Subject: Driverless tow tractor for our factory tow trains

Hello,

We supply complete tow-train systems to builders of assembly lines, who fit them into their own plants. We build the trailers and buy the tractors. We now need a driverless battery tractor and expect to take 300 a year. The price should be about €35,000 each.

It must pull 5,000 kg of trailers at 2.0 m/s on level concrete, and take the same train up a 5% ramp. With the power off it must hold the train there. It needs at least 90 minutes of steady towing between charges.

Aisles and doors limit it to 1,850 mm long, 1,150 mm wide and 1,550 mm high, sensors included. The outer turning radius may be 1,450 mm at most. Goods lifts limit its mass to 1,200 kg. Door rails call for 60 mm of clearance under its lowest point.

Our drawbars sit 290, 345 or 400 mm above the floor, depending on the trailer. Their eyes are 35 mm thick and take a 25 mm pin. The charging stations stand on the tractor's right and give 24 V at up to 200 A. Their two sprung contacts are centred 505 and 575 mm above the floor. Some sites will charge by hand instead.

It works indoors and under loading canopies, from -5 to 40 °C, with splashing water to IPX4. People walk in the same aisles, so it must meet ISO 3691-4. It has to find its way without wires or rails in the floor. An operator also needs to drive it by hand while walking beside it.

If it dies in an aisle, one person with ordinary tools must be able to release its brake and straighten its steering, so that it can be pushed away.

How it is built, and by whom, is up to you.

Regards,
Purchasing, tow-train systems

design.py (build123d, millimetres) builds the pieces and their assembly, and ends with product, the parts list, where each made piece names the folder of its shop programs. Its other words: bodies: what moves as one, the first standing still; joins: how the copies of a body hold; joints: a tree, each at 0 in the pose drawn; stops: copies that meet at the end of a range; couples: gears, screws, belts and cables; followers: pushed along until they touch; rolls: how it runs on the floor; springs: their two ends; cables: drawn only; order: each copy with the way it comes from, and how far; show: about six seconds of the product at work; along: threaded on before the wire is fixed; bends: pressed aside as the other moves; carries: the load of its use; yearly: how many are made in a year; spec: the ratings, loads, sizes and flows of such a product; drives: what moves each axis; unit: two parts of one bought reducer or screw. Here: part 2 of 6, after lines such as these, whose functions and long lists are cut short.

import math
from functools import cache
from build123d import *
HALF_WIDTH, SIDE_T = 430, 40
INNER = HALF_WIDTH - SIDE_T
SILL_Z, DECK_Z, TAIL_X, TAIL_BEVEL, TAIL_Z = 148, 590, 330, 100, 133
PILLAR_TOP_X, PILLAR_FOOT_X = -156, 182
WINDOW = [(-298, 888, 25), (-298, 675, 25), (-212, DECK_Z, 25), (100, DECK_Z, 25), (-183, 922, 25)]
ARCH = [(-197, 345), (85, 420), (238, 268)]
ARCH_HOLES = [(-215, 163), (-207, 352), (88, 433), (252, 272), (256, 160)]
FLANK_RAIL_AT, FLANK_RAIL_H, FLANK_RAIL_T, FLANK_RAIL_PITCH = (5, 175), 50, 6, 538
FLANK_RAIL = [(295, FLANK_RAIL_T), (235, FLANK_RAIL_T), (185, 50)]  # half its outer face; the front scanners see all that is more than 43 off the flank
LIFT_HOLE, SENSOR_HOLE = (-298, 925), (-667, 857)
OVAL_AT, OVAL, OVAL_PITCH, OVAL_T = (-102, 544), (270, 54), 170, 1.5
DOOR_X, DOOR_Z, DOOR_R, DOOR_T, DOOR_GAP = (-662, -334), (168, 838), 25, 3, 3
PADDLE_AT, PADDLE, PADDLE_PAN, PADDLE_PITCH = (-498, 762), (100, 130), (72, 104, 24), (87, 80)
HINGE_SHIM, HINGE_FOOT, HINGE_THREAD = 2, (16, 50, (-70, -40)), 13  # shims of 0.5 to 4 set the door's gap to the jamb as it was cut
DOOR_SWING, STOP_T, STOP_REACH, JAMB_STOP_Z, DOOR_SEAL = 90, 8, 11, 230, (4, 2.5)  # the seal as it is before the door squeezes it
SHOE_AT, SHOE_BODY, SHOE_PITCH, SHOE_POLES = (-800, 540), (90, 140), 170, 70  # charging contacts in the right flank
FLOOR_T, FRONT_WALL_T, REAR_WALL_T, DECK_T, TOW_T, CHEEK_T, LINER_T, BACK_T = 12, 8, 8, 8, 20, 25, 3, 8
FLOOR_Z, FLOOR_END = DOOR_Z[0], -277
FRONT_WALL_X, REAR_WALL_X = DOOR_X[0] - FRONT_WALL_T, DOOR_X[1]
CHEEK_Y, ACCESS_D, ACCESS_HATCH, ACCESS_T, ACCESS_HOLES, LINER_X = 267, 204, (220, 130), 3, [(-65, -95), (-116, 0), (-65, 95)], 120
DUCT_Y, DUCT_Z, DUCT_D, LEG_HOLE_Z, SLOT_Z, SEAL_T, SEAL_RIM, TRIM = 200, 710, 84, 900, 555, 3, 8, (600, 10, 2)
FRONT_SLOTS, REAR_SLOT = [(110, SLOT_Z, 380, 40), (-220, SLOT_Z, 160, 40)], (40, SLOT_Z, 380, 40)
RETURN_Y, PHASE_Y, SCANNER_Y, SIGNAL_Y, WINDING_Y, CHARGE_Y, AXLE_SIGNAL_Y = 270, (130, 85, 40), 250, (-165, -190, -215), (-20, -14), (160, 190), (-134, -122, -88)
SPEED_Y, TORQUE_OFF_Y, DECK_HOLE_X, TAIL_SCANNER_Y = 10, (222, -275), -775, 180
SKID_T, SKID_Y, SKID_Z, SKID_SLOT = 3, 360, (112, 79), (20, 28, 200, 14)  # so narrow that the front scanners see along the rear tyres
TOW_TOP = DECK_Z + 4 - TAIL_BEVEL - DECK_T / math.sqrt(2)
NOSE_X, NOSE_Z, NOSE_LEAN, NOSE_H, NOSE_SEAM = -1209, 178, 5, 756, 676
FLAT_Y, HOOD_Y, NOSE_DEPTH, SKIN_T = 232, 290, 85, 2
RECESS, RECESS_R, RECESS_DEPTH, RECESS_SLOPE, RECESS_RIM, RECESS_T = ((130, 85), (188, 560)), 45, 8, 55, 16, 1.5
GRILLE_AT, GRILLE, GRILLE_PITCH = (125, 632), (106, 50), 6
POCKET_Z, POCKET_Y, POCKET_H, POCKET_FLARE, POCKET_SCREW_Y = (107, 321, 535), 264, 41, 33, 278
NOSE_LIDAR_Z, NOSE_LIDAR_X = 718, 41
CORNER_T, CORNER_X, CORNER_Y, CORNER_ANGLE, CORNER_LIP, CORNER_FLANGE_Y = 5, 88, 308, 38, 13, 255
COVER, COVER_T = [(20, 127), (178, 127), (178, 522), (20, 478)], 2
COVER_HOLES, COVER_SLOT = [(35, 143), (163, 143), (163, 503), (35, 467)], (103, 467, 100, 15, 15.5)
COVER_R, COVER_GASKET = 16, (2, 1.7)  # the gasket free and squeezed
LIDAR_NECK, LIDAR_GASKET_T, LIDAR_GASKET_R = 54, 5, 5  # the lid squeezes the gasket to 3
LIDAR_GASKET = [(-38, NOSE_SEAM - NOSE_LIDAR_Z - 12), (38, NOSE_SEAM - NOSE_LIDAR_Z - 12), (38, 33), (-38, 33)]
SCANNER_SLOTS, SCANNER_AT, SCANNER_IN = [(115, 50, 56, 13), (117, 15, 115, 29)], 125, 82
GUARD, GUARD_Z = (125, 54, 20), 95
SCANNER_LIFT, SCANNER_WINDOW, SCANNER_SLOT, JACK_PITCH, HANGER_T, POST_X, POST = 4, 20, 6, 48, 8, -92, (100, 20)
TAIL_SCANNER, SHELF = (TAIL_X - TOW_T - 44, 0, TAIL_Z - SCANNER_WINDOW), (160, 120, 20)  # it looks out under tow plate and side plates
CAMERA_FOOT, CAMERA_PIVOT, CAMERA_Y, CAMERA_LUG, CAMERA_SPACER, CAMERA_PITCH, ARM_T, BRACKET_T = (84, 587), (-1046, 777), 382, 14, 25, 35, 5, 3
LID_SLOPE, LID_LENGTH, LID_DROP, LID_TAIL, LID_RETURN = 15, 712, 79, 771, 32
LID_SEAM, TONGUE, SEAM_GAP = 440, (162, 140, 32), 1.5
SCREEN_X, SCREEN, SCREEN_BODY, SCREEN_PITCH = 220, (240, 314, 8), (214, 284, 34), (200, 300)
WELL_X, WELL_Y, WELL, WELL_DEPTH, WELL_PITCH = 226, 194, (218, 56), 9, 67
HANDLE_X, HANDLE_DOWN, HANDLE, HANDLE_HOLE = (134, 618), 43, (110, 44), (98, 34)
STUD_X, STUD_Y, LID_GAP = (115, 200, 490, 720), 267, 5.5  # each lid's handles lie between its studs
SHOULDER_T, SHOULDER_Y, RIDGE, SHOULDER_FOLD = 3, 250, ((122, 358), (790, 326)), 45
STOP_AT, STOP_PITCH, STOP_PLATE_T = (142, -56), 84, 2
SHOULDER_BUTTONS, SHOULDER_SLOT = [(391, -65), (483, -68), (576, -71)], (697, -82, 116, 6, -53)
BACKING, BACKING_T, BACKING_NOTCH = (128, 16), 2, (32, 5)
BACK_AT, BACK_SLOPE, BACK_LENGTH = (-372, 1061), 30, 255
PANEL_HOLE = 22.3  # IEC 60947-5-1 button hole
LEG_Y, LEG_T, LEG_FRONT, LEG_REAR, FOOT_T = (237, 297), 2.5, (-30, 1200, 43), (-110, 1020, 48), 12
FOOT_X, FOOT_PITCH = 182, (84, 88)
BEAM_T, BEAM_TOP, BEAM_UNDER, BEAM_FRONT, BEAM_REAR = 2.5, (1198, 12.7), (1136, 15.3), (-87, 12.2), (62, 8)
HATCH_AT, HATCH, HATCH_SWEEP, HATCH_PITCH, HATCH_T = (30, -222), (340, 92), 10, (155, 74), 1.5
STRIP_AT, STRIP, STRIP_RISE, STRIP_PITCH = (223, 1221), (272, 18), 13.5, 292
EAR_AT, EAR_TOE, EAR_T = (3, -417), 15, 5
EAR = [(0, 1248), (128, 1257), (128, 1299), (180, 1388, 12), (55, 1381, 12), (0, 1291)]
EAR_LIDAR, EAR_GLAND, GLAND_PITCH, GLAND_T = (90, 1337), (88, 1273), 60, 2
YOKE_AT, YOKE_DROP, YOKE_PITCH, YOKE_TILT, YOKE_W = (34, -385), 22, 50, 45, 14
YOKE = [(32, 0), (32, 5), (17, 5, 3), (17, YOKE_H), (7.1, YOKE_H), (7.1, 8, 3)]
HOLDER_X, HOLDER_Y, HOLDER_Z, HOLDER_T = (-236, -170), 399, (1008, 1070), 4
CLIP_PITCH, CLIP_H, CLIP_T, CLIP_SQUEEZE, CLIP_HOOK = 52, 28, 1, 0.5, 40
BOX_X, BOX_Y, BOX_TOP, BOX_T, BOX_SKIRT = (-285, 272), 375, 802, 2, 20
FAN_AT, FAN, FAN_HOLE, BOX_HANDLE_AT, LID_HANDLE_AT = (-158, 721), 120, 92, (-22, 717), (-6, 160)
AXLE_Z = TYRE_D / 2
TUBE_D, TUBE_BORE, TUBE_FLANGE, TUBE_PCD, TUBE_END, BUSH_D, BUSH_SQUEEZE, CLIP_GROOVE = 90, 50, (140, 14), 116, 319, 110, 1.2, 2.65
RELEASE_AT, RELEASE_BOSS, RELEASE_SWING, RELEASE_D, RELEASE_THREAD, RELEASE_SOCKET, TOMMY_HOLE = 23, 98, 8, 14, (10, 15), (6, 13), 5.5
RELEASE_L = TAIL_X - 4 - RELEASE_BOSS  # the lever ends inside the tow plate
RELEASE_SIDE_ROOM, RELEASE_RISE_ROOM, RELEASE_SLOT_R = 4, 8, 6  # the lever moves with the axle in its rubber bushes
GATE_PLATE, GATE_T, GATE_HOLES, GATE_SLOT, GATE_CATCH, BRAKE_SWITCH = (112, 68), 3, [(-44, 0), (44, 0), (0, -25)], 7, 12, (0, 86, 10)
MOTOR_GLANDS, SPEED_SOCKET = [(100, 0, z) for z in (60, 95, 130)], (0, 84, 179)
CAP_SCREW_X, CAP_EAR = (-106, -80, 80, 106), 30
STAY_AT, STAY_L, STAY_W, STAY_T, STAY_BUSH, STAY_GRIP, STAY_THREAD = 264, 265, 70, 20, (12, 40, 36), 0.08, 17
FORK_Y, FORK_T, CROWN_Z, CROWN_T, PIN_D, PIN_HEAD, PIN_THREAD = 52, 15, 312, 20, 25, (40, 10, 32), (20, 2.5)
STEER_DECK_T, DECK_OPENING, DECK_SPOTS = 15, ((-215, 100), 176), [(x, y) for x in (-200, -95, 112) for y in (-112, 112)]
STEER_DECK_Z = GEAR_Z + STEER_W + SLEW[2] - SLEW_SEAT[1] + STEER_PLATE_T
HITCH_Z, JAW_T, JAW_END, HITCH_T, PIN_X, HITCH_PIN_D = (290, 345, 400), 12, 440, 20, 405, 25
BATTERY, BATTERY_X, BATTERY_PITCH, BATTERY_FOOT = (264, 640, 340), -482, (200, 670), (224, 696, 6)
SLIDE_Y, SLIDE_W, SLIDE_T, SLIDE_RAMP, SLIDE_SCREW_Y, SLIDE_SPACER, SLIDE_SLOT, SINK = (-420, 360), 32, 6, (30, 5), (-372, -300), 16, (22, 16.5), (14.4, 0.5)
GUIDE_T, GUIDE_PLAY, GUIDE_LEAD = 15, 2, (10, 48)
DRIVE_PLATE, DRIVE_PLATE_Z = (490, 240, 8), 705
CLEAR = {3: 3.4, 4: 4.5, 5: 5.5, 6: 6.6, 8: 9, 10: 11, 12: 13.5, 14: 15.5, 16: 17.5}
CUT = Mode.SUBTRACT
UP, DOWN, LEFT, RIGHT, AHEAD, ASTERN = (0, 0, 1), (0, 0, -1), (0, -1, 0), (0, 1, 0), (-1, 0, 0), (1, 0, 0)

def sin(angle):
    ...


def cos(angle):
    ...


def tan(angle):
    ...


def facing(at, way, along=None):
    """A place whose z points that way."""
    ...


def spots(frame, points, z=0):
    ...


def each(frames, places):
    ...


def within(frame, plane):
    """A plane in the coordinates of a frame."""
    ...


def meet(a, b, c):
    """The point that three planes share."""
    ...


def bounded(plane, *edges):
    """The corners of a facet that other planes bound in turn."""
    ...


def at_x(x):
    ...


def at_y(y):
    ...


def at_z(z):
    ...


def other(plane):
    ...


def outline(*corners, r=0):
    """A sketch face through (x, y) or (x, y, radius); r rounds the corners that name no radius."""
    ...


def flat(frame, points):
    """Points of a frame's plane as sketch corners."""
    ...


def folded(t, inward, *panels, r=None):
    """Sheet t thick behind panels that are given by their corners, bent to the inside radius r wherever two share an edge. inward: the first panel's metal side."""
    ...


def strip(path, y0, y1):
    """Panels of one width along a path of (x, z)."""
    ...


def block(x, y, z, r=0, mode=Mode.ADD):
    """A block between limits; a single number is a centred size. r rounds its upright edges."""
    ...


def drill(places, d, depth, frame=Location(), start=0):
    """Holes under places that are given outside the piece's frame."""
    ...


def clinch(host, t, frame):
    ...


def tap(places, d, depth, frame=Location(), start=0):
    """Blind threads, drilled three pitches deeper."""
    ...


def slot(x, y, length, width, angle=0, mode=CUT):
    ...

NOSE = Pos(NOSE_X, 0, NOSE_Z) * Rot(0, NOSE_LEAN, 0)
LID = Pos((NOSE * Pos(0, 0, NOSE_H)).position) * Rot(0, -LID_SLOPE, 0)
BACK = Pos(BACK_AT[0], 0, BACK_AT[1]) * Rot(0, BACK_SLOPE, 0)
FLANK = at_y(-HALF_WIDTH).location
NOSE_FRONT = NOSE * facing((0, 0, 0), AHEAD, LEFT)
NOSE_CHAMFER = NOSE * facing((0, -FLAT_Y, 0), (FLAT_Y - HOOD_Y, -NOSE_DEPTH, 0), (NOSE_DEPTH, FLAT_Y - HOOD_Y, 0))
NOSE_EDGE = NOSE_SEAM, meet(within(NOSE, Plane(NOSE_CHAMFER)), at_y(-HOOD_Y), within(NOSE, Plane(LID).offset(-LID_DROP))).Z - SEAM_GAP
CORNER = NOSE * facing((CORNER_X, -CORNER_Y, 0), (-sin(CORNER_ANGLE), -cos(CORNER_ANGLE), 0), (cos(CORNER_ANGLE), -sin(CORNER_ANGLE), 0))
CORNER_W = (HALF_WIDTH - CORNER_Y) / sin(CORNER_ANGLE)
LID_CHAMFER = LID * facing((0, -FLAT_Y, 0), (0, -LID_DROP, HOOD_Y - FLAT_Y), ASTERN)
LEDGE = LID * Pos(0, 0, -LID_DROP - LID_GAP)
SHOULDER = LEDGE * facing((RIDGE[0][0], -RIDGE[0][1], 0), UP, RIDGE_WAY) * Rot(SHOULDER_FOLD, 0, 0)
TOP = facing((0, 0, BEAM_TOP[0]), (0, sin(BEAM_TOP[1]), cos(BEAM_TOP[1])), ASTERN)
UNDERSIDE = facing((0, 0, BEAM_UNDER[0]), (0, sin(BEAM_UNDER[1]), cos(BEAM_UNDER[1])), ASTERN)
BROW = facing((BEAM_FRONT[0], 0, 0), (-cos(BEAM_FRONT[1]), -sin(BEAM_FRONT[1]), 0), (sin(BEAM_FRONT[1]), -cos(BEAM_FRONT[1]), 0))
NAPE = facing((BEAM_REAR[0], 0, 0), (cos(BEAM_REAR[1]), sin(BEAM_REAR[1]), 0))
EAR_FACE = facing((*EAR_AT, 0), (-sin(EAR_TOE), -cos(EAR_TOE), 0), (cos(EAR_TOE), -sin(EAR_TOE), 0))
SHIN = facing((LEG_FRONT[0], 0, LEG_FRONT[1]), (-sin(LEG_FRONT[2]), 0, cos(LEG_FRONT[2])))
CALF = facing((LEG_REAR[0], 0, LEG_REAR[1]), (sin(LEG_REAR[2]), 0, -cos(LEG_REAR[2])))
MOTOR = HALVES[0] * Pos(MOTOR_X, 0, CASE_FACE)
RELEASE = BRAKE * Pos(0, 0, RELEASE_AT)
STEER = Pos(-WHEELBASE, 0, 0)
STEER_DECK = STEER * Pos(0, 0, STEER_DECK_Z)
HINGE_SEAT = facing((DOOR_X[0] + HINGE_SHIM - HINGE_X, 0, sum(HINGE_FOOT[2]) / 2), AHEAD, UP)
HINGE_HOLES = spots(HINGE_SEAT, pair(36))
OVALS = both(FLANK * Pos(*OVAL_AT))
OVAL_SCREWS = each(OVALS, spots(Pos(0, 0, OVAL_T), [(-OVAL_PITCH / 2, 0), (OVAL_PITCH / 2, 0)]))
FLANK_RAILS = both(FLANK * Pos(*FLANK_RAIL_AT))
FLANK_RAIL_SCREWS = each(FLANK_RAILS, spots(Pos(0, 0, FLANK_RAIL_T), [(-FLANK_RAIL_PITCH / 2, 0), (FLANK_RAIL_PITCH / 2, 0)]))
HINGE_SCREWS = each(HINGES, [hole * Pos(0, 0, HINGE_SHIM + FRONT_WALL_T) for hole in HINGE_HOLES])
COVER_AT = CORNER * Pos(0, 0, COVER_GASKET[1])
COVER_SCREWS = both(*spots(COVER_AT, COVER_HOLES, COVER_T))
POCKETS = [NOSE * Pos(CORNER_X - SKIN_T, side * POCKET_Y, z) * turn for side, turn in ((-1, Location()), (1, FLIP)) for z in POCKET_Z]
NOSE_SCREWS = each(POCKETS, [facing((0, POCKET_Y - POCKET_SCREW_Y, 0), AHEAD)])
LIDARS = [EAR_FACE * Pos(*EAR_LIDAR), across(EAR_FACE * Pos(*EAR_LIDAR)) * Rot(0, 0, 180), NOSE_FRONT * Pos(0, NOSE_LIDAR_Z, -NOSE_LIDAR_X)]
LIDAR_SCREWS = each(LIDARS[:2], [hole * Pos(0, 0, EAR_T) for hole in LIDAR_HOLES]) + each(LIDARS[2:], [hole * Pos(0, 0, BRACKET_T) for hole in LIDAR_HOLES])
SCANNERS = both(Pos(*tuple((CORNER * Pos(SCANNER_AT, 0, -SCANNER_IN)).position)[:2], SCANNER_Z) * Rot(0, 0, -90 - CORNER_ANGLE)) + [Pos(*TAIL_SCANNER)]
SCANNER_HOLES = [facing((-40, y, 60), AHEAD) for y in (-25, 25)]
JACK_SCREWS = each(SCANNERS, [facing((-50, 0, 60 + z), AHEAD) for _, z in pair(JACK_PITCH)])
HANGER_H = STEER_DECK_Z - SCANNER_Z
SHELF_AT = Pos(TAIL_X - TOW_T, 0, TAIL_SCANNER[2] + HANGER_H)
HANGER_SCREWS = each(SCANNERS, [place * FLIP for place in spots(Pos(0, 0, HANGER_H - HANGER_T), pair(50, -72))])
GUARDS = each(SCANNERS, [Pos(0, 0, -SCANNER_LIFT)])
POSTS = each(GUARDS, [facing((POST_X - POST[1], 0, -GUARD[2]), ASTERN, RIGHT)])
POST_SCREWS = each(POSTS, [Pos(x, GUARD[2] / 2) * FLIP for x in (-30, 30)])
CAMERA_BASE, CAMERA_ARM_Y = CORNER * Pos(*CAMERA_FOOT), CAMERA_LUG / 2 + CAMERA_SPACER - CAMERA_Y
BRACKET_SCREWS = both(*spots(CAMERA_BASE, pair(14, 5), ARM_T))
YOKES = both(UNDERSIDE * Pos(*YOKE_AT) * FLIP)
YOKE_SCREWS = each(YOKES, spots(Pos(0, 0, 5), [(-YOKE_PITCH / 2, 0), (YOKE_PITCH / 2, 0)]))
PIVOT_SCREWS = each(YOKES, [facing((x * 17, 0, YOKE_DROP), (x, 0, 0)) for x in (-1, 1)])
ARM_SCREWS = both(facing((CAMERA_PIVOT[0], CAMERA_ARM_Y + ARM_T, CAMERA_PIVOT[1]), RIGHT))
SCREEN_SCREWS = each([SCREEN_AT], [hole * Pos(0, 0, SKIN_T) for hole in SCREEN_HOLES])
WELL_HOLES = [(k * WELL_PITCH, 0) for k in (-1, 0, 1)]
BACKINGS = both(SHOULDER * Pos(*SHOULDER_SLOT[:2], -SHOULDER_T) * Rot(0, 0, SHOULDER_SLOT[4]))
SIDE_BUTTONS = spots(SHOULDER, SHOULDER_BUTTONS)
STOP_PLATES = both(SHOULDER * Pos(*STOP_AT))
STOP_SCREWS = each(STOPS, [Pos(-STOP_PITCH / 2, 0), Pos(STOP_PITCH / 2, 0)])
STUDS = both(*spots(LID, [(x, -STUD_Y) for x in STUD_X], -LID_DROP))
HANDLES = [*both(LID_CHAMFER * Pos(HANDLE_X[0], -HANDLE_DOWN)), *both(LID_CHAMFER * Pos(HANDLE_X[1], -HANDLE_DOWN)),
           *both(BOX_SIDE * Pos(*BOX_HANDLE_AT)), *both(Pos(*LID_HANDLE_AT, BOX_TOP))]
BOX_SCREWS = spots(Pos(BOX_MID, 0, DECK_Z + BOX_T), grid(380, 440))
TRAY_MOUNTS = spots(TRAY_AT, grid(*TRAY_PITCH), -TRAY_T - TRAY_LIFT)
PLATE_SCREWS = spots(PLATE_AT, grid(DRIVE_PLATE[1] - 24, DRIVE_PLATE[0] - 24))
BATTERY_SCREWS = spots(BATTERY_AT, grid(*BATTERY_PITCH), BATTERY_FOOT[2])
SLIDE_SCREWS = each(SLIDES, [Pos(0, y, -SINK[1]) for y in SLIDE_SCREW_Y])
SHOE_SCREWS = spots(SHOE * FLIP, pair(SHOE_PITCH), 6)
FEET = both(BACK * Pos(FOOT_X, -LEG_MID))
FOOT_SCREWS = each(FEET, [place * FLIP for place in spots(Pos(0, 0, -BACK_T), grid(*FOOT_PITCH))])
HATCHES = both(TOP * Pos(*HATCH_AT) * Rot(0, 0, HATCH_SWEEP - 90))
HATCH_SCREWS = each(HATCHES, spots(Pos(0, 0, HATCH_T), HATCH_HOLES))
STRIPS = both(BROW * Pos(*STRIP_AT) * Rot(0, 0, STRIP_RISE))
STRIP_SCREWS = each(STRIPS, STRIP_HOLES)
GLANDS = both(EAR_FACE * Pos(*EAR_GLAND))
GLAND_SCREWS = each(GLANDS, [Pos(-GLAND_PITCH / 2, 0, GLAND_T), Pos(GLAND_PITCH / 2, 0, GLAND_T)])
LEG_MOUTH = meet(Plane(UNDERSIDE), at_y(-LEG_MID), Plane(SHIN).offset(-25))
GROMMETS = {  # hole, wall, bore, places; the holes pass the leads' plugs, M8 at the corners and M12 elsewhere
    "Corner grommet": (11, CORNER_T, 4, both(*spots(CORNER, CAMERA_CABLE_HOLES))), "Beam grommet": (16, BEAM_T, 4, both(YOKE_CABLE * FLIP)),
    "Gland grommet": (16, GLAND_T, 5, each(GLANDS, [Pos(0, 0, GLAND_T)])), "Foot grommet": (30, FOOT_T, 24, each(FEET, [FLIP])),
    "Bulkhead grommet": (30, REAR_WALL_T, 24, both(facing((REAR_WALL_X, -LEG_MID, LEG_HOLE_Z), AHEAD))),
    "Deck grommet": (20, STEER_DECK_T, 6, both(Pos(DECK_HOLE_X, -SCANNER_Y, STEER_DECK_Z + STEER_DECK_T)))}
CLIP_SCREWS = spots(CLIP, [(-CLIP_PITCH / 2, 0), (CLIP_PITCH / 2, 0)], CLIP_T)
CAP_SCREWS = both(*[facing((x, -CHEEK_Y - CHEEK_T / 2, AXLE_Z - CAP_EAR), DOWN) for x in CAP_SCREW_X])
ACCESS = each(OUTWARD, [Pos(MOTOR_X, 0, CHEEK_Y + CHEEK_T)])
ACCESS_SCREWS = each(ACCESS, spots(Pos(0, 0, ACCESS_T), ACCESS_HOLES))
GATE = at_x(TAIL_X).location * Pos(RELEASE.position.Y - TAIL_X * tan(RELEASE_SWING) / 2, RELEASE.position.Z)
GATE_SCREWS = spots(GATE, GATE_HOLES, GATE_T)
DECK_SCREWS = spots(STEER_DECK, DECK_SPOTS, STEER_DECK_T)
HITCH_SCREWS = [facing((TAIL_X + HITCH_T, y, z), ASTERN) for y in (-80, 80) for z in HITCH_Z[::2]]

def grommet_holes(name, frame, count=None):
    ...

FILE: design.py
def make_left_side_plate():
    face, front = Plane(FLANK), Plane(NOSE * facing((CORNER_X + CORNER_W * cos(CORNER_ANGLE), 0, 0), AHEAD))
    top = Plane(SHOULDER).offset(-SHOULDER_T)
    seam = face.offset(SHOULDER_T * top.z_dir.Y)
    brow, peak, toe = flat(FLANK, [meet(seam, top, front), meet(seam, top, at_x(PILLAR_TOP_X)), meet(face, front, Plane(NOSE).offset(-CORNER_LIP))])
    frame = FLANK * Pos(0, 0, -SIDE_T)
    with BuildPart() as plate:
        with BuildSketch():
            add(outline(brow, toe, (toe[0] + 20, toe[1] - 2), (toe[0] + 30, SILL_Z), (ARCH[0][0] - 15, SILL_Z), (ARCH[0][0], SILL_Z + 17), *[(*corner, 20) for corner in ARCH],
                        (ARCH[2][0], TAIL_Z + 20), (ARCH[2][0] + 12, TAIL_Z), (TAIL_X, TAIL_Z, 5), (TAIL_X, DECK_Z - TAIL_BEVEL, 20), (TAIL_X - TAIL_BEVEL, DECK_Z, 20),
                        (PILLAR_FOOT_X, DECK_Z, 40), (*peak, 60)))
            add(outline(*WINDOW), mode=CUT)
            with Locations((sum(DOOR_X) / 2, sum(DOOR_Z) / 2)):
                RectangleRounded(DOOR_X[1] - DOOR_X[0], DOOR_Z[1] - DOOR_Z[0], DOOR_R, mode=CUT)
        extrude(amount=SIDE_T)
        tap(spots(FLANK, ARCH_HOLES) + [place * Pos(0, 0, -OVAL_T) for place in OVAL_SCREWS[:2]], 6, 12, frame)
        tap([FLANK * Pos(*LIFT_HOLE)], 16, 25, frame)
        tap([place * Pos(0, 0, -FLANK_RAIL_T) for place in FLANK_RAIL_SCREWS[:2]], 8, 16, frame)
        drill([FLANK * Pos(*SENSOR_HOLE)], 12.2, SIDE_T, frame)
        drill(OVALS[:1], 25, SIDE_T, frame)  # cable way behind the oval cover
    return plate.part


def make_right_side_plate():
    frame, blank = at_y(INNER).location, mirror(make_left_side_plate(), Plane.XY)
    with BuildPart() as plate:
        add(blank)
        with BuildSketch():
            with Locations(SHOE_AT):
                RectangleRounded(SHOE_BODY[0] + 4, SHOE_BODY[1] + 4, 8)  # for the charging contacts
        extrude(amount=-SIDE_T, mode=CUT)
        tap(each(SHOE_SCREWS, [Pos(0, 0, -6)]), 6, 12, frame)
    return plate.part


def make_left_corner_plate():
    facet, flange = within(NOSE, Plane(CORNER)), at_x(CORNER_X)
    ledge, slope = (within(NOSE, Plane(frame).offset(-SHOULDER_T)) for frame in (LEDGE, SHOULDER))
    end = Plane(facet.from_local_coords((CORNER_W - CORNER_T * tan(CORNER_ANGLE), 0)), z_dir=facet.x_dir)
    foot = [facet.from_local_coords(p) for p in ((0, 0), (55, 0), (66, -CORNER_LIP))]
    with BuildPart() as plate:
        add(folded(CORNER_T, -facet.z_dir, [*foot, *bounded(facet, at_z(-CORNER_LIP), end, slope, ledge, flange)[:4]], bounded(flange, facet, ledge, at_y(-CORNER_FLANGE_Y), at_z(0))))
        with BuildSketch(facet):
            add(outline((46, 156), (152, 156), (152, 488), (46, 458), r=12))  # service opening
            for row in SCANNER_SLOTS:
                slot(*row, mode=Mode.ADD)
        extrude(amount=-CORNER_T, mode=CUT)
        drill(COVER_SCREWS[:4] + NOSE_SCREWS[:3], 5, CORNER_T + COVER_GASKET[0] + COVER_T, NOSE)
        drill(BRACKET_SCREWS[:2], 4, CORNER_T + ARM_T, NOSE)
        grommet_holes("Corner grommet", NOSE, 2)
    return plate.part


def make_right_corner_plate():
    return mirror(make_left_corner_plate(), Plane.XZ)


def shoulder(buttons):
    ledge, slope, facet, rear = (within(LID, Plane(frame)) for frame in (LEDGE, SHOULDER, CORNER, BACK * Pos(0, 0, SHOULDER_T * cos(LID_SLOPE + BACK_SLOPE))))
    flange = within(LID, Plane(NOSE_FRONT).offset(-CORNER_X))
    with BuildPart() as sheet:
        add(folded(SHOULDER_T, DOWN, bounded(ledge, at_y(-SHOULDER_Y), flange, facet, slope, rear), bounded(slope, ledge, facet, at_y(-HALF_WIDTH), rear)))
        with BuildSketch(slope):
            slot(*SHOULDER_SLOT, mode=Mode.ADD)
            with Locations(STOP_AT):
                Circle(19)
        extrude(amount=-SHOULDER_T, mode=CUT)
        clinch("Left shoulder-1", SHOULDER_T, LID)
        drill(STUDS[:4], 11, LID_GAP + SHOULDER_T, LID)
        if buttons:
            drill(SIDE_BUTTONS, PANEL_HOLE, SHOULDER_T, LID)
    return sheet.part


def make_left_shoulder():
    return shoulder(True)


def make_right_shoulder():
    return mirror(shoulder(False), Plane.XZ)


def make_slot_backing():
    """Welded all round under the shoulder's slot, it makes a groove of it that drains down the flank."""
    with BuildPart() as backing:
        with BuildSketch():
            SlotOverall(*BACKING)
        extrude(amount=-BACKING_T)
    return backing.part


def make_rear_sill():
    with BuildPart() as sill:
        with BuildSketch():
            Rectangle(40, 2 * SHOULDER_Y, align=(Align.MAX, Align.CENTER))
        extrude(amount=-SHOULDER_T)
    return sill.part


def make_hood_back():
    top, ledge, slope = Plane(BACK), Plane(LEDGE).offset(-SHOULDER_T), Plane(SHOULDER).offset(-SHOULDER_T)
    end = Plane(BACK * facing((BACK_LENGTH, 0, 0), ASTERN))
    with BuildPart() as plate:
        with BuildSketch():
            add(outline(*flat(BACK, bounded(top, ledge, slope, at_y(-INNER), end, at_y(INNER), other(slope)))))
        extrude(amount=-BACK_T)
        drill(FOOT_SCREWS, CLEAR[8], BACK_T, BACK)
        drill(FEET, GROMMETS["Foot grommet"][0] + 10, BACK_T, BACK)
    return plate.part


def make_floor():
    frame = Pos(0, 0, FLOOR_Z)
    with BuildPart() as floor:
        block((FRONT_WALL_X, FLOOR_END), 2 * INNER, (-FLOOR_T, 0))
        drill(BATTERY_SCREWS, 8, 30, frame)
        drill(SLIDE_SCREWS, 6, 20, frame)
    return floor.part


def make_front_bulkhead():
    frame = at_x(FRONT_WALL_X).location
    with BuildPart() as wall:
        with BuildSketch():
            add(outline((-INNER, FLOOR_Z), (INNER, FLOOR_Z), (INNER, DOOR_Z[1]), (-INNER, DOOR_Z[1])))
            for row in FRONT_SLOTS:
                slot(*row)
        extrude(amount=FRONT_WALL_T)
        drill(HINGE_SCREWS, CLEAR[6], FRONT_WALL_T, frame)
        drill(PLATE_SCREWS, 8, FRONT_WALL_T + DRIVE_PLATE[2], frame)
    return wall.part


def make_rear_bulkhead():
    """Its ears reach over the side plates, and close the battery bay under the shoulders."""
    rear = at_x(REAR_WALL_X + REAR_WALL_T)
    top, ledge = meet(rear, Plane(BACK).offset(-BACK_T), at_y(0)).Z, meet(rear, Plane(SHOULDER), Plane(FLANK)).Z - 1
    slope = Plane(SHOULDER).offset(-SHOULDER_T - 2)
    knee, tip = meet(rear, slope, at_z(top)), meet(rear, slope, at_z(ledge))
    notch = meet(rear.offset(-REAR_WALL_T / 2), slope, Plane(BACKINGS[0] * facing((0, 0, 0), RIGHT)))
    half = [(-INNER, FLOOR_Z), (-INNER, ledge), (tip.Y, ledge, 1), (knee.Y, top)]
    with BuildPart() as wall:
        with BuildSketch():
            add(outline(*half, *[(-y, *rest) for y, *rest in half[::-1]]))
            for side in (-1, 1):
                slot(side * notch.Y, notch.Z, *BACKING_NOTCH, side * SHOULDER_FOLD)
            slot(*REAR_SLOT)
            with Locations((-DUCT_Y, DUCT_Z), (DUCT_Y, DUCT_Z)):
                Circle(DUCT_D / 2, mode=CUT)
        extrude(amount=REAR_WALL_T)
        grommet_holes("Bulkhead grommet", at_x(REAR_WALL_X).location)
    return wall.part


def cable_seal(slots, lanes):
    """A rubber sheet over slots that grips each cable; a slit lets its lug or plug through."""
    ends = [y + s * (length / 2 + SEAL_RIM) for y, _, length, _ in slots for s in (-1, 1)]
    with BuildPart() as seal:
        with BuildSketch():
            slot((min(ends) + max(ends)) / 2, 0, max(ends) - min(ends), slots[0][3] + 2 * SEAL_RIM, mode=Mode.ADD)
            for d, places in lanes.items():
                for y in places:
                    with Locations((y, 0)):
                        Circle(d / 2, mode=CUT)
                    slot(y, 0, 32, 1, 90)
        extrude(amount=SEAL_T)
    return seal.part


def make_front_cable_seal():
    return cable_seal(FRONT_SLOTS, {12: (RETURN_Y, *PHASE_Y, *CHARGE_Y), 6: (-SCANNER_Y, SCANNER_Y), 5: (*SIGNAL_Y, *TORQUE_OFF_Y, WINDING_Y[0], SPEED_Y)})


def make_rear_cable_seal():
    return cable_seal([REAR_SLOT], {12: [MOTOR.position.Y - z for *_, z in MOTOR_GLANDS], 6: [TAIL_SCANNER_Y], 5: (*AXLE_SIGNAL_Y, WINDING_Y[1], SPEED_Y)})


def make_steering_deck():
    """It is the floor of the power bay, and follows side plates, corner plates and nose so that no spray gets past it."""
    behind_nose = lambda depth: Plane(NOSE_FRONT).offset(-depth)
    edges = [at_x(FRONT_WALL_X), at_y(-INNER), behind_nose(CORNER_X + CORNER_W * cos(CORNER_ANGLE) - 2), Plane(CORNER).offset(-CORNER_T), behind_nose(CORNER_X + CORNER_T), at_y(1.5 - CORNER_FLANGE_Y),
             behind_nose(CORNER_X - 7), Plane(NOSE_CHAMFER).offset(-SKIN_T - 1.5), behind_nose(SKIN_T + 1.5), at_y(-175), behind_nose(SKIN_T + RECESS_T + RECESS_DEPTH + 1.5), at_y(0)]
    edge = [(*corner, r) for corner, r in zip(flat(STEER, bounded(at_z(STEER_DECK_Z + STEER_DECK_T), *edges)), (0, 0, 3, 8, 3, 3, 3, 5, 3, 3))]
    with BuildPart() as deck:
        with BuildSketch():
            add(outline(*edge, *[(x, -y, r) for x, y, r in edge[::-1]]))
        extrude(amount=STEER_DECK_T)
        block(*DECK_OPENING, (0, STEER_DECK_T), 20, CUT)
        drill(DECK_SCREWS, CLEAR[10], STEER_DECK_T, STEER_DECK)
        drill(HANGER_SCREWS[:4], 6, HANGER_T + STEER_DECK_T, STEER_DECK)
        grommet_holes("Deck grommet", STEER_DECK)
    return deck.part


def make_steering_stop():
    with BuildPart() as lug:
        with BuildSketch():
            add(outline((-18, 0), (36, 0), (18, CROWN_Z - STEER_DECK_Z, 5), (-18, CROWN_Z - STEER_DECK_Z, 5)))
        extrude(amount=FORK_T / 2, both=True)
    return lug.part


def make_rear_deck():
    frame = Pos(0, 0, DECK_Z)
    with BuildPart() as deck:
        add(folded(DECK_T, DOWN, *strip([(REAR_WALL_X + REAR_WALL_T, 0), (TAIL_X - TAIL_BEVEL - 4, 0), (TAIL_X - 8, 4 - TAIL_BEVEL)], -INNER, INNER), r=12))
        drill(BOX_SCREWS, 8, BOX_T + DECK_T, frame)
        drill(TRAY_MOUNTS, 6, 15, frame)
    return deck.part


def make_tow_plate():
    """The brake's release lever ends in its slot, which leaves it free as the axle winds up under torque, and whose far end stops it."""
    lever, radius = RELEASE.position, RELEASE_D / 2
    near, far = lever.Y + radius + RELEASE_SIDE_ROOM, lever.Y - (RELEASE_BOSS + RELEASE_L - 0.5) * sin(RELEASE_SWING) - radius * cos(RELEASE_SWING)
    with BuildPart() as plate:
        with BuildSketch():
            add(outline((-INNER, SILL_Z), (INNER, SILL_Z), (INNER, TOW_TOP), (-INNER, TOW_TOP)))
            with Locations(((near + far) / 2, lever.Z)):
                RectangleRounded(near - far, RELEASE_D + 2 * RELEASE_RISE_ROOM, RELEASE_SLOT_R, mode=CUT)
        extrude(amount=-TOW_T)
        drill(HITCH_SCREWS, 16, HITCH_T + TOW_T, at_x(TAIL_X).location)
        drill(GATE_SCREWS, 6, GATE_T + TOW_T, at_x(TAIL_X).location)
    return plate.part


def make_release_gate():
    """It hides the lever from leg, hand and drawbar. To push a dead tractor, its lowest screw goes through the slot into the lever's end,
    is drawn across with the hex key, and is turned home into the round catch, where its head holds the brake off."""
    throw = TAIL_X * tan(RELEASE_SWING)
    with BuildPart() as gate:
        with BuildSketch():
            RectangleRounded(*GATE_PLATE, 8)
            slot(0, 0, throw + GATE_SLOT, GATE_SLOT)
            with Locations((-throw / 2, 0)):
                Circle(GATE_CATCH / 2, mode=CUT)
        extrude(amount=GATE_T)
        drill(GATE_SCREWS, CLEAR[6], GATE_T, GATE)
    return gate.part


def make_stay_lug():
    root = TAIL_X - TOW_T - STAY_L
    with BuildPart() as lug:
        with BuildSketch():
            add(outline((-30, root), (-26, -26, 20), (26, -26, 20), (30, root)))
            Circle(STAY_BUSH[0] / 2, mode=CUT)
        extrude(amount=STAY_T)
    return lug.part


def make_scanner_shelf():
    """The tail scanner and its guard post hang from it, as the front ones do from the steering deck."""
    length, width, thick = SHELF
    with BuildPart() as shelf:
        with BuildSketch():
            add(outline((0, -width / 2), (0, width / 2), (-length, width / 2, 5), (-length, -width / 2, 5)))
        extrude(amount=thick)
        drill(HANGER_SCREWS[4:], 6, HANGER_T + thick, SHELF_AT)
    return shelf.part


def make_guard_post():
    """It takes a knock on the guard into the deck, past the scanner's hanger."""
    with BuildPart() as post:
        with BuildSketch():
            Rectangle(POST[0], STEER_DECK_Z - GUARD_Z, align=(Align.CENTER, Align.MIN))
        extrude(amount=POST[1])
        drill(POST_SCREWS[:2], CLEAR[10], POST[1], POSTS[0])
    return post.part


def make_battery_guide():
    """It leads the battery in, and its toe stops it over its screw holes."""
    inner, outer, toe, end = BATTERY[0] / 2 + GUIDE_PLAY, REAR_WALL_X - BATTERY_X, (BATTERY_PITCH[0] + SLIDE_W) / 2 + 2, BATTERY[1] / 2
    with BuildPart() as guide:
        with BuildSketch():
            add(outline((outer, 2 - INNER), (inner + GUIDE_LEAD[0], 2 - INNER), (inner, 2 - INNER + GUIDE_LEAD[1], 20), (inner, end), (toe, end), (toe, end + 30), (outer, end + 30)))
        extrude(amount=GUIDE_T)
    return guide.part


def make_axle_cheek():
    """With rail, wheel and hatch off, encoder and brake come out through the left one's hole and go down ahead of the hub; the right one's leads to the oil filler."""
    front, rear, top = REAR_WALL_X + REAR_WALL_T, TAIL_X - TOW_T, DECK_Z - DECK_T
    with BuildPart() as cheek:
        with BuildSketch():
            add(outline((front, AXLE_Z), (rear, AXLE_Z), (rear, TOW_TOP), (rear - top + TOW_TOP - 10, top), (front, top)))
            with Locations((0, AXLE_Z)):
                Circle(BUSH_D / 2, mode=CUT)
            with Locations((0, MOTOR.position.Z)):
                Circle(ACCESS_D / 2, mode=CUT)
        extrude(amount=CHEEK_T)
        drill(ACCESS_SCREWS[:3], 6, ACCESS_T + CHEEK_T, at_y(-CHEEK_Y).location)
        tap(CAP_SCREWS[:4], 14, CAP_EAR + 25, at_y(-CHEEK_Y).location)
    return cheek.part


def make_axle_hatch():
    """It keeps the tyre's spray off brake and encoder; its screws lie low, where a driver passes under the wheel arch."""
    half, low = ACCESS_HATCH[0] / 2, -ACCESS_HATCH[1]
    with BuildPart() as hatch:
        with BuildSketch():
            add(outline((low, -half, 20), (half, -half, half), (half, half, half), (low, half, 20)))
        extrude(amount=ACCESS_T)
        drill(ACCESS_SCREWS[:3], CLEAR[6], ACCESS_T, ACCESS[0])
    return hatch.part


def make_wheel_liner():
    """It lines the arch behind the tyre. Above and ahead of it the well is open, which is the brake's way out."""
    width, (apex, knee) = INNER - CHEEK_Y - CHEEK_T, ARCH[1:]
    top = LINER_X, apex[1] + (knee[1] - apex[1]) * (LINER_X - apex[0]) / (knee[0] - apex[0])
    with BuildPart() as liner:
        add(folded(LINER_T, UP, *strip([top, knee, (knee[0], TAIL_Z + 20)], -width / 2, width / 2), r=6))
    return liner.part


def make_belly_pan():
    (front, rear), top, end = SKID_Z, FLOOR_Z - FLOOR_T, FLOOR_END - 1
    bottom = [(FRONT_WALL_X, -SKID_Y, front), (end, -SKID_Y, rear), (end, SKID_Y, rear), (FRONT_WALL_X, SKID_Y, front)]
    short = rear + (front - rear) * 4 / (end - FRONT_WALL_X)
    cheeks = [[(FRONT_WALL_X, y, front), (end - 4, y, short), (end - 4, y, top), (FRONT_WALL_X, y, top)] for y in (-SKID_Y, SKID_Y)]
    inset, rise, length, width = SKID_SLOT
    with BuildPart() as pan:
        add(folded(SKID_T, UP, bottom, *cheeks, [(end, 4 - SKID_Y, rear), (end, SKID_Y - 4, rear), (end, SKID_Y - 4, top), (end, 4 - SKID_Y, top)]))
        with BuildSketch(Plane((end, 0, rear), x_dir=(end - FRONT_WALL_X, 0, rear - front), z_dir=LEFT)):
            slot(-inset - length / 2, rise, length, width, mode=Mode.ADD)
        extrude(amount=SKID_Y, both=True, mode=CUT)
    return pan.part


def make_door_stop():
    with BuildPart() as stop:
        with BuildSketch():
            add(outline((-20, 0), (-20, -STOP_REACH, 5), (20, -STOP_REACH, 5), (20, 0)))
        extrude(amount=STOP_T / 2, both=True)
    return stop.part


# ---------------------------------------------------------------- doors and covers

def make_door():
    with BuildPart() as door:
        with BuildSketch():
            with Locations((sum(DOOR_X) / 2, sum(DOOR_Z) / 2)):
                RectangleRounded(DOOR_X[1] - DOOR_X[0] - 2 * DOOR_GAP, DOOR_Z[1] - DOOR_Z[0] - 2 * DOOR_GAP, DOOR_R - DOOR_GAP)
            with Locations(PADDLE_AT):
                RectangleRounded(PADDLE_PAN[0] + 1, PADDLE_PAN[1] + 6, 4, mode=CUT)  # long enough to hook the latch in, bolt first
        extrude(amount=-DOOR_T)
        clinch("Door-1", DOOR_T, FLANK)
    return door.part


def make_hinge_shim():
    _, high, (back, front) = HINGE_FOOT
    with BuildPart() as shim:
        with BuildSketch():
            RectangleRounded(front - back, high + 4, 3)
        extrude(amount=HINGE_SHIM)
        drill(each(HINGE_HOLES, [Pos(0, 0, HINGE_SHIM)]), CLEAR[6], HINGE_SHIM, HINGE_SEAT)
    return shim.part


def make_oval_cover():
    with BuildPart() as cover:
        with BuildSketch():
            SlotOverall(*OVAL)
        extrude(amount=OVAL_T)
        drill(OVAL_SCREWS[:2], CLEAR[6], OVAL_T, OVALS[0])
    return cover.part


def make_flank_rail():
    """It keeps a leg out of the strip beside the rear tyre that the scanners don't see, and comes off before the wheel."""
    with BuildPart() as rail:
        add(folded(FLANK_RAIL_T, DOWN, *strip([(-x, z) for x, z in FLANK_RAIL] + FLANK_RAIL[::-1], -FLANK_RAIL_H / 2, FLANK_RAIL_H / 2)))
        drill(FLANK_RAIL_SCREWS[:2], CLEAR[8], FLANK_RAIL_T, FLANK_RAILS[0])
    return rail.part


def make_corner_cover():
    with BuildPart() as cover:
        with BuildSketch():
            add(outline(*COVER, r=COVER_R))
            slot(*COVER_SLOT)
        extrude(amount=COVER_T)
        drill(COVER_SCREWS[:4], CLEAR[5], COVER_T, COVER_AT)
    return cover.part


def make_corner_gasket():
    """A whole sheet on the cover's back: it shuts the cover's slot and seals the service opening."""
    with BuildPart() as gasket:
        with BuildSketch():
            add(outline(*COVER, r=COVER_R))
            with Locations(*COVER_HOLES):
                Circle(CLEAR[5] / 2, mode=CUT)
        extrude(amount=-COVER_GASKET[0])
    return gasket.part


def recess_outline(grow=0):
    (low, z0), (high, z1) = RECESS
    side = grow / cos(math.degrees(math.atan2(high - low, z1 - z0)))
    slant = grow * (high - low) / (z1 - z0)
    return outline((-low - side + slant, z0 - grow), (low + side - slant, z0 - grow), (high + side + slant, z1 + grow), (-high - side - slant, z1 + grow), r=RECESS_R + grow)


def nose_panels(low, high):
    """The nose's face and wings between two edges, each given by its heights at the face and at the wings' ends."""
    return [[(0, -FLAT_Y, low[0]), (0, FLAT_Y, low[0]), (0, FLAT_Y, high[0]), (0, -FLAT_Y, high[0])],
            *[[(0, s * FLAT_Y, low[0]), (NOSE_DEPTH, s * HOOD_Y, low[1]), (NOSE_DEPTH, s * HOOD_Y, high[1]), (0, s * FLAT_Y, high[0])] for s in (-1, 1)]]


def make_nose():
    front, chamfer_ = within(NOSE, Plane(NOSE_FRONT)), within(NOSE, Plane(NOSE_CHAMFER))
    wing, mouth = math.hypot(NOSE_DEPTH, HOOD_Y - FLAT_Y), (POCKET_Y + 3 - FLAT_Y) / (HOOD_Y - FLAT_Y)
    notch = [(wing * mouth, POCKET_H + 2), (wing + 2, POCKET_H + 1 + (HOOD_Y - POCKET_Y) * tan(POCKET_FLARE))]
    rows = [((k + j % 2 / 2) * GRILLE_PITCH, j * GRILLE_PITCH * sin(60)) for k in range(-10, 10) for j in range(-4, 5)]
    grille = [(x, y) for x, y in rows if math.hypot(max(abs(x) - (GRILLE[0] - GRILLE[1]) / 2, 0), y) < GRILLE[1] / 2 - 1]
    with BuildPart() as nose:
        add(folded(SKIN_T, ASTERN, *nose_panels((0, 0), NOSE_EDGE)))
        with BuildSketch(front):
            add(recess_outline())
            with Locations((-GRILLE_AT[0], GRILLE_AT[1]), GRILLE_AT):
                with Locations(*grille):
                    Circle(1.25)
        extrude(amount=-SKIN_T, mode=CUT)
        for plane, hand in ((chamfer_, 1), (other(chamfer_), -1)):
            with BuildSketch(plane):
                with Locations(*[(0, hand * z) for z in POCKET_Z]):
                    add(outline(*notch, *[(x, -y) for x, y in notch[::-1]]))
            extrude(amount=-SKIN_T, mode=CUT)
    return nose.part


def recess_form(skin):
    """All that lies before the recess panel's face (skin 0) or before its back (skin RECESS_T)."""
    with BuildPart() as form:
        extrude(at_z(-skin) * recess_outline(40), 20, dir=UP)
        extrude(at_z(-skin) * recess_outline(skin * tan((90 - RECESS_SLOPE) / 2)), -RECESS_DEPTH, taper=RECESS_SLOPE)
        fillet([e for e in form.edges() if abs(e.center().Z + skin + RECESS_DEPTH) < 1e-3], 6 + skin)
        fillet(form.faces().filter_by(Plane.XY).sort_by(Axis.Z)[1].inner_wires()[0].edges(), 8 - skin)
    return form.part


def make_recess_panel():
    face, back = recess_form(0), recess_form(RECESS_T)
    with BuildPart() as panel:
        add(back)
        add(face, mode=CUT)
        extrude(recess_outline(RECESS_RIM), 30, both=True, mode=Mode.INTERSECT)
    return panel.part


def make_screw_pocket():
    width = HOOD_Y - POCKET_Y - 3
    skin = lambda y: meet(within(POCKETS[0], Plane(NOSE_CHAMFER).offset(-SKIN_T)), at_y(-y), Plane.XY).X
    rim = lambda y, x=0: [(x, -y, s * (POCKET_H + y * tan(POCKET_FLARE))) for s in (-1, 1)]
    with BuildPart() as pocket:
        add(folded(SKIN_T, ASTERN, [*rim(0), *rim(width)[::-1]], [*rim(0), *rim(0, skin(0))[::-1]],
                   *[[rim(0.5)[k], rim(width)[k], rim(width - 1, skin(width - 1))[k], rim(0.5, skin(0.5))[k]] for k in (0, 1)]))
        drill(NOSE_SCREWS[:1], CLEAR[5], SKIN_T, POCKETS[0])
    return pocket.part


def make_lidar_bracket():
    low, web = -100, 46
    with BuildPart() as bracket:
        add(folded(BRACKET_T, DOWN, [(-web, low, 0), (web, low, 0), (web, 30, 0), (-web, 30, 0)],
                   *[[(x, low, 0), (x, -46, 0), (x, -46, NOSE_LIDAR_X - SKIN_T), (x, low, NOSE_LIDAR_X - SKIN_T)] for x in (-web, web)]))
        drill(LIDAR_SCREWS[8:], CLEAR[3], BRACKET_T, LIDARS[2])
    return bracket.part

def make_lidar_gasket():
    """It grips the lidar's neck and lies behind the lid's cut-out; its tongue is glued behind the nose's edge."""
    with BuildPart() as gasket:
        with BuildSketch():
            add(outline(*LIDAR_GASKET, r=LIDAR_GASKET_R))
            Circle(LIDAR_NECK / 2 - 0.5, mode=CUT)
        extrude(amount=-LIDAR_GASKET_T)
    return gasket.part


def lid_sides(start, end):
    """The chamfers and return flanges of a lid between two planes."""
    chamfer_, foot = within(LID, Plane(LID_CHAMFER)), at_z(-LID_DROP)
    low = meet(chamfer_, foot, start).X + 8, meet(chamfer_, foot, end).X - 8
    left = [bounded(chamfer_, Plane.XY, start, foot, end), bounded(foot, chamfer_, at_x(low[0]), at_y(LID_RETURN - HOOD_Y), at_x(low[1]))]
    return left + [[(p.X, -p.Y, p.Z) for p in panel] for panel in left]


def tongue(gap):
    x = LID_SEAM + gap
    return [(x, -FLAT_Y, 0), (x, -TONGUE[0] - gap / 2, 0), (x + TONGUE[2], -TONGUE[1] - gap / 2, 0), (x + TONGUE[2], TONGUE[1] + gap / 2, 0), (x, TONGUE[0] + gap / 2, 0), (x, FLAT_Y, 0)]


def handle_holes(places, frame):
    for place in places:
        extrude(Plane(frame.inverse() * place) * Face.make_rect(*HANDLE_HOLE), -SKIN_T, mode=CUT)


def make_front_lid():
    """Its two corner seams are welded shut and dressed."""
    front, cheek, chamfer_ = (within(LID, Plane(frame)) for frame in (NOSE_FRONT, NOSE_CHAMFER, LID_CHAMFER))
    seam = within(LID, Plane(NOSE).offset(NOSE_SEAM + SEAM_GAP))
    face = bounded(front, Plane.XY, at_y(-FLAT_Y), seam, at_y(FLAT_Y))
    tip = meet(cheek, chamfer_.offset(-2.6), at_z(2 - LID_DROP))
    gussets = [[(p.X, s * p.Y, p.Z) for p in (face[0] + (face[1] - face[0]).normalized() * 4, face[1], tip)] for s in (1, -1)]
    with BuildPart() as lid:
        add(folded(SKIN_T, DOWN, [(0, FLAT_Y, 0), (0, -FLAT_Y, 0), *tongue(0)], face, *gussets, *lid_sides(cheek.offset(-0.5), at_x(LID_SEAM))))
        with BuildSketch(front):
            slot(0, front.to_local_coords(within(LID, Plane(LIDARS[2])).origin).Y - 30, 120, 60, 90, Mode.ADD)
        extrude(amount=-SKIN_T, mode=CUT)
        with BuildSketch():
            with Locations((SCREEN_X, 0)):
                RectangleRounded(SCREEN_BODY[0] + 1, SCREEN_BODY[1] + 1, 4)
            for y in (-WELL_Y, WELL_Y):
                slot(WELL_X, y, *WELL, mode=Mode.ADD)
        extrude(amount=-SKIN_T, mode=CUT)
        handle_holes(HANDLES[:2], LID)
        drill(SCREEN_SCREWS, CLEAR[4], SKIN_T, LID)
        clinch("Front lid-1", SKIN_T, LID)
    return lid.part


def make_rear_lid():
    rear = Plane((LID_LENGTH, 0, 0), z_dir=(LID_DROP, 0, LID_TAIL - LID_LENGTH))
    chamfer_ = within(LID, Plane(LID_CHAMFER)).offset(-2.4)
    with BuildPart() as lid:
        add(folded(SKIN_T, DOWN, [*tongue(SEAM_GAP), (LID_LENGTH, FLAT_Y, 0), (LID_LENGTH, -FLAT_Y, 0)],
                   bounded(rear, Plane.XY, chamfer_, at_z(2 - LID_DROP), other(chamfer_)), *lid_sides(at_x(LID_SEAM + SEAM_GAP), rear)))
        handle_holes(HANDLES[2:4], LID)
        clinch("Rear lid-1", SKIN_T, LID)
    return lid.part


def well_hollow():
    with BuildPart() as hollow:
        with BuildSketch():
            SlotOverall(*WELL)
        extrude(amount=SKIN_T - WELL_DEPTH, taper=1)
        fillet(hollow.edges().group_by(Axis.Z)[0], 1.5)
    return hollow.part


def make_button_well():
    hollow = well_hollow()
    with BuildPart() as well:
        with BuildSketch():
            SlotOverall(WELL[0] + 8, WELL[1] + 8)
        extrude(amount=-WELL_DEPTH - 1, taper=1)
        add(hollow, mode=CUT)
        drill(spots(Location(), WELL_HOLES), PANEL_HOLE, WELL_DEPTH + 1)
    return well.part


def make_stop_plate():
    with BuildPart() as plate:
        with BuildSketch():
            add(outline((-76, 0, 10), (0, -31, 27), (76, 0, 10), (0, 31, 27)))
            Circle(PANEL_HOLE / 2, mode=CUT)
        extrude(amount=STOP_PLATE_T)
        drill(STOP_SCREWS[:2], CLEAR[4], STOP_PLATE_T, STOP_PLATES[0])
    return plate.part


def make_scanner_guard():
    half = GUARD[0] / 2
    with BuildPart() as guard:
        with BuildSketch():
            add(outline((GUARD[1], -half, 4), (GUARD[1], half, 4), (-50, half), (POST_X, POST[0] / 2), (POST_X, -POST[0] / 2), (-50, -half)))
        extrude(amount=-GUARD[2])
        tap(each(POST_SCREWS[:2], [Pos(0, 0, -POST[1])]), 10, 23, GUARDS[0])
    return guard.part


def make_scanner_hanger():
    """The slots set the scan plane's height and roll, the two jack screws its pitch."""
    with BuildPart() as hanger:
        add(folded(HANGER_T, AHEAD, *strip([(-40, SCANNER_WINDOW + 4), (-40, HANGER_H), (-88, HANGER_H)], -40, 40), r=15))
        with BuildSketch(at_x(-40)):
            for hole in SCANNER_HOLES:
                slot(hole.position.Y, hole.position.Z, CLEAR[6] + SCANNER_SLOT, CLEAR[6], 90, Mode.ADD)
        extrude(amount=-HANGER_T, mode=CUT)
        drill(HANGER_SCREWS[:2], CLEAR[6], HANGER_T, SCANNERS[0])
        drill(JACK_SCREWS[:2], 5, 10, SCANNERS[0])
    return hanger.part


def make_left_camera_bracket():
    base = Plane.XY.offset(ARM_T)
    arm = within(CAMERA_BASE, at_y(CAMERA_ARM_Y))
    root = bounded(base, at_y(-14), arm, at_y(14), at_x(18))
    tip = [arm.from_local_coords((CAMERA_PIVOT[0] + x, CAMERA_PIVOT[1] + z)) for x, z in ((0, 10), (-9, 5), (-9, -5), (0, -10))]
    heel = root[0] + (root[0] - root[1]).normalized().cross(arm.z_dir) * 20  # the arm lies across the die over the whole bend
    with BuildPart() as bracket:
        add(folded(ARM_T, DOWN, root, [heel, root[0], root[1], *tip]))
        drill(BRACKET_SCREWS[:2], CLEAR[4], ARM_T, CAMERA_BASE)
        drill(ARM_SCREWS[:1], CLEAR[6], ARM_T, CAMERA_BASE)
    return bracket.part


def make_right_camera_bracket():
    return mirror(make_left_camera_bracket(), Plane.XZ)


# ---------------------------------------------------------------- gantry

def leg_ends():
    return Plane(BACK).offset(FOOT_T), Plane(UNDERSIDE).offset(-0.8)


def make_left_leg():
    (foot, head), outer, inner = leg_ends(), at_y(-LEG_Y[1]), at_y(-LEG_Y[0] - LEG_T)
    foot = foot.offset(0.8)
    shin, calf = Plane(SHIN), Plane(CALF)
    panels = bounded(outer, foot, shin, head.offset(-1), calf), bounded(shin, foot, outer, head.offset(-1), inner), bounded(calf, foot, outer, head.offset(-1), inner)
    with BuildPart() as leg:
        add(folded(LEG_T, RIGHT, *[[Plane(FEET[0]).to_local_coords(p) for p in panel] for panel in panels]))
    return leg.part


def make_right_leg():
    return mirror(make_left_leg(), Plane.XZ)


def make_leg_cheek():
    (foot, head), inner = leg_ends(), at_y(-LEG_Y[0])
    with BuildPart() as cheek:
        with BuildSketch():
            add(outline(*flat(inner.location, bounded(inner, foot, Plane(SHIN), head.offset(0.8), Plane(CALF)))))
        extrude(amount=LEG_T)
    return cheek.part


def make_leg_foot():
    with BuildPart() as foot:
        with BuildSketch():
            RectangleRounded(FOOT_PITCH[0] + 44, FOOT_PITCH[1] + 24, 8)
        extrude(amount=FOOT_T)
        grommet_holes("Foot grommet", FEET[0], 1)
        drill(FOOT_SCREWS[:4], 8, BACK_T + FOOT_T, FEET[0])
    return foot.part


def make_left_beam():
    top, under, brow, nape, ear, middle = (within(TOP, plane) for plane in (Plane(TOP), Plane(UNDERSIDE), Plane(BROW), Plane(NAPE), Plane(EAR_FACE).offset(-EAR_T - 1), at_y(-0.55)))
    with BuildPart() as beam:
        add(folded(BEAM_T, DOWN, bounded(top, middle, brow, ear, nape), bounded(brow, middle, top, ear, under), bounded(nape, middle, top, ear, under)))
        with BuildSketch(within(TOP, Plane(HATCHES[0]))):
            RectangleRounded(HATCH[0] - 16, HATCH_PITCH[1] - 16, 8)
        extrude(amount=-BEAM_T, mode=CUT)
        with BuildSketch(within(TOP, Plane(STRIPS[0]))):
            SlotOverall(*STRIP)
        extrude(amount=-BEAM_T, mode=CUT)
        clinch("Left beam-1", BEAM_T, TOP)
        drill(STRIP_SCREWS[:2], CLEAR[4], BEAM_T, TOP)
    return beam.part


def make_right_beam():
    return mirror(make_left_beam(), Plane.XZ)


def make_beam_floor():
    edges = at_y(-0.7), Plane(BROW).offset(-BEAM_T), Plane(EAR_FACE).offset(-EAR_T), Plane(NAPE).offset(-BEAM_T - 0.15)
    with BuildPart() as floor:
        with BuildSketch():
            add(outline(*flat(UNDERSIDE, bounded(Plane(UNDERSIDE), *edges))))
            with Locations(*flat(UNDERSIDE, [LEG_MOUTH])):
                Circle(18, mode=CUT)
            with Locations((0, -10)):
                Circle(3.5, mode=CUT)  # drain
        extrude(amount=BEAM_T)
        grommet_holes("Beam grommet", UNDERSIDE, 1)
        clinch("Beam floor-1", BEAM_T, UNDERSIDE)
    return floor.part


def make_ear():
    with BuildPart() as ear:
        with BuildSketch():
            add(outline(*EAR))
            with Locations(EAR_GLAND):
                Circle(9, mode=CUT)
        extrude(amount=-EAR_T)
        drill(LIDAR_SCREWS[:4], CLEAR[3], EAR_T, EAR_FACE)
        drill(GLAND_SCREWS[:2], 4, EAR_T + GLAND_T, EAR_FACE)
    return ear.part


def make_beam_hatch():
    with BuildPart() as hatch:
        with BuildSketch():
            RectangleRounded(*HATCH, 8)
        extrude(amount=HATCH_T)
        drill(HATCH_SCREWS[:6], CLEAR[4], HATCH_T, HATCHES[0])
    return hatch.part


def make_gland_plate():
    with BuildPart() as plate:
        with BuildSketch():
            SlotOverall(76, 32)
            Circle(GROMMETS["Gland grommet"][0] / 2, mode=CUT)
        extrude(amount=GLAND_T)
        drill(GLAND_SCREWS[:2], CLEAR[4], GLAND_T, GLANDS[0])
    return plate.part


def make_camera_yoke():
    with BuildPart() as yoke:
        with BuildSketch(Plane.XZ):
            add(outline(*YOKE, *[(-x, *rest) for x, *rest in YOKE[::-1]]))
        extrude(amount=YOKE_W / 2, both=True)
        drill(YOKE_SCREWS[:2], CLEAR[4], 5, YOKES[0])
        drill(PIVOT_SCREWS[:2], CLEAR[6], 10, YOKES[0])
    return yoke.part


def make_pendant_holder():
    (front, rear), (low, high), leg = HOLDER_X, HOLDER_Z, -LEG_Y[1]
    shelf = [(front, leg, low), (front, 19 - HOLDER_Y, low), (rear, -HOLDER_Y, low), (rear, leg, low)]
    with BuildPart() as holder:
        add(folded(HOLDER_T, DOWN, shelf, [(rear, -HOLDER_Y, low), (rear, leg - 19, low), (rear, leg - 19, high - 5), (rear, leg - 24, high), (rear, 5 - HOLDER_Y, high), (rear, -HOLDER_Y, high - 5)]))
        drill(CLIP_SCREWS, 4, CLIP_T + HOLDER_T)
    return holder.part


# ---------------------------------------------------------------- rear box and electrics plates

def filter_holes(places, frame):
    for place in places:
        extrude(Plane(frame.inverse() * place) * Face.make_rect(FAN_HOLE, FAN_HOLE), -BOX_T, mode=CUT)
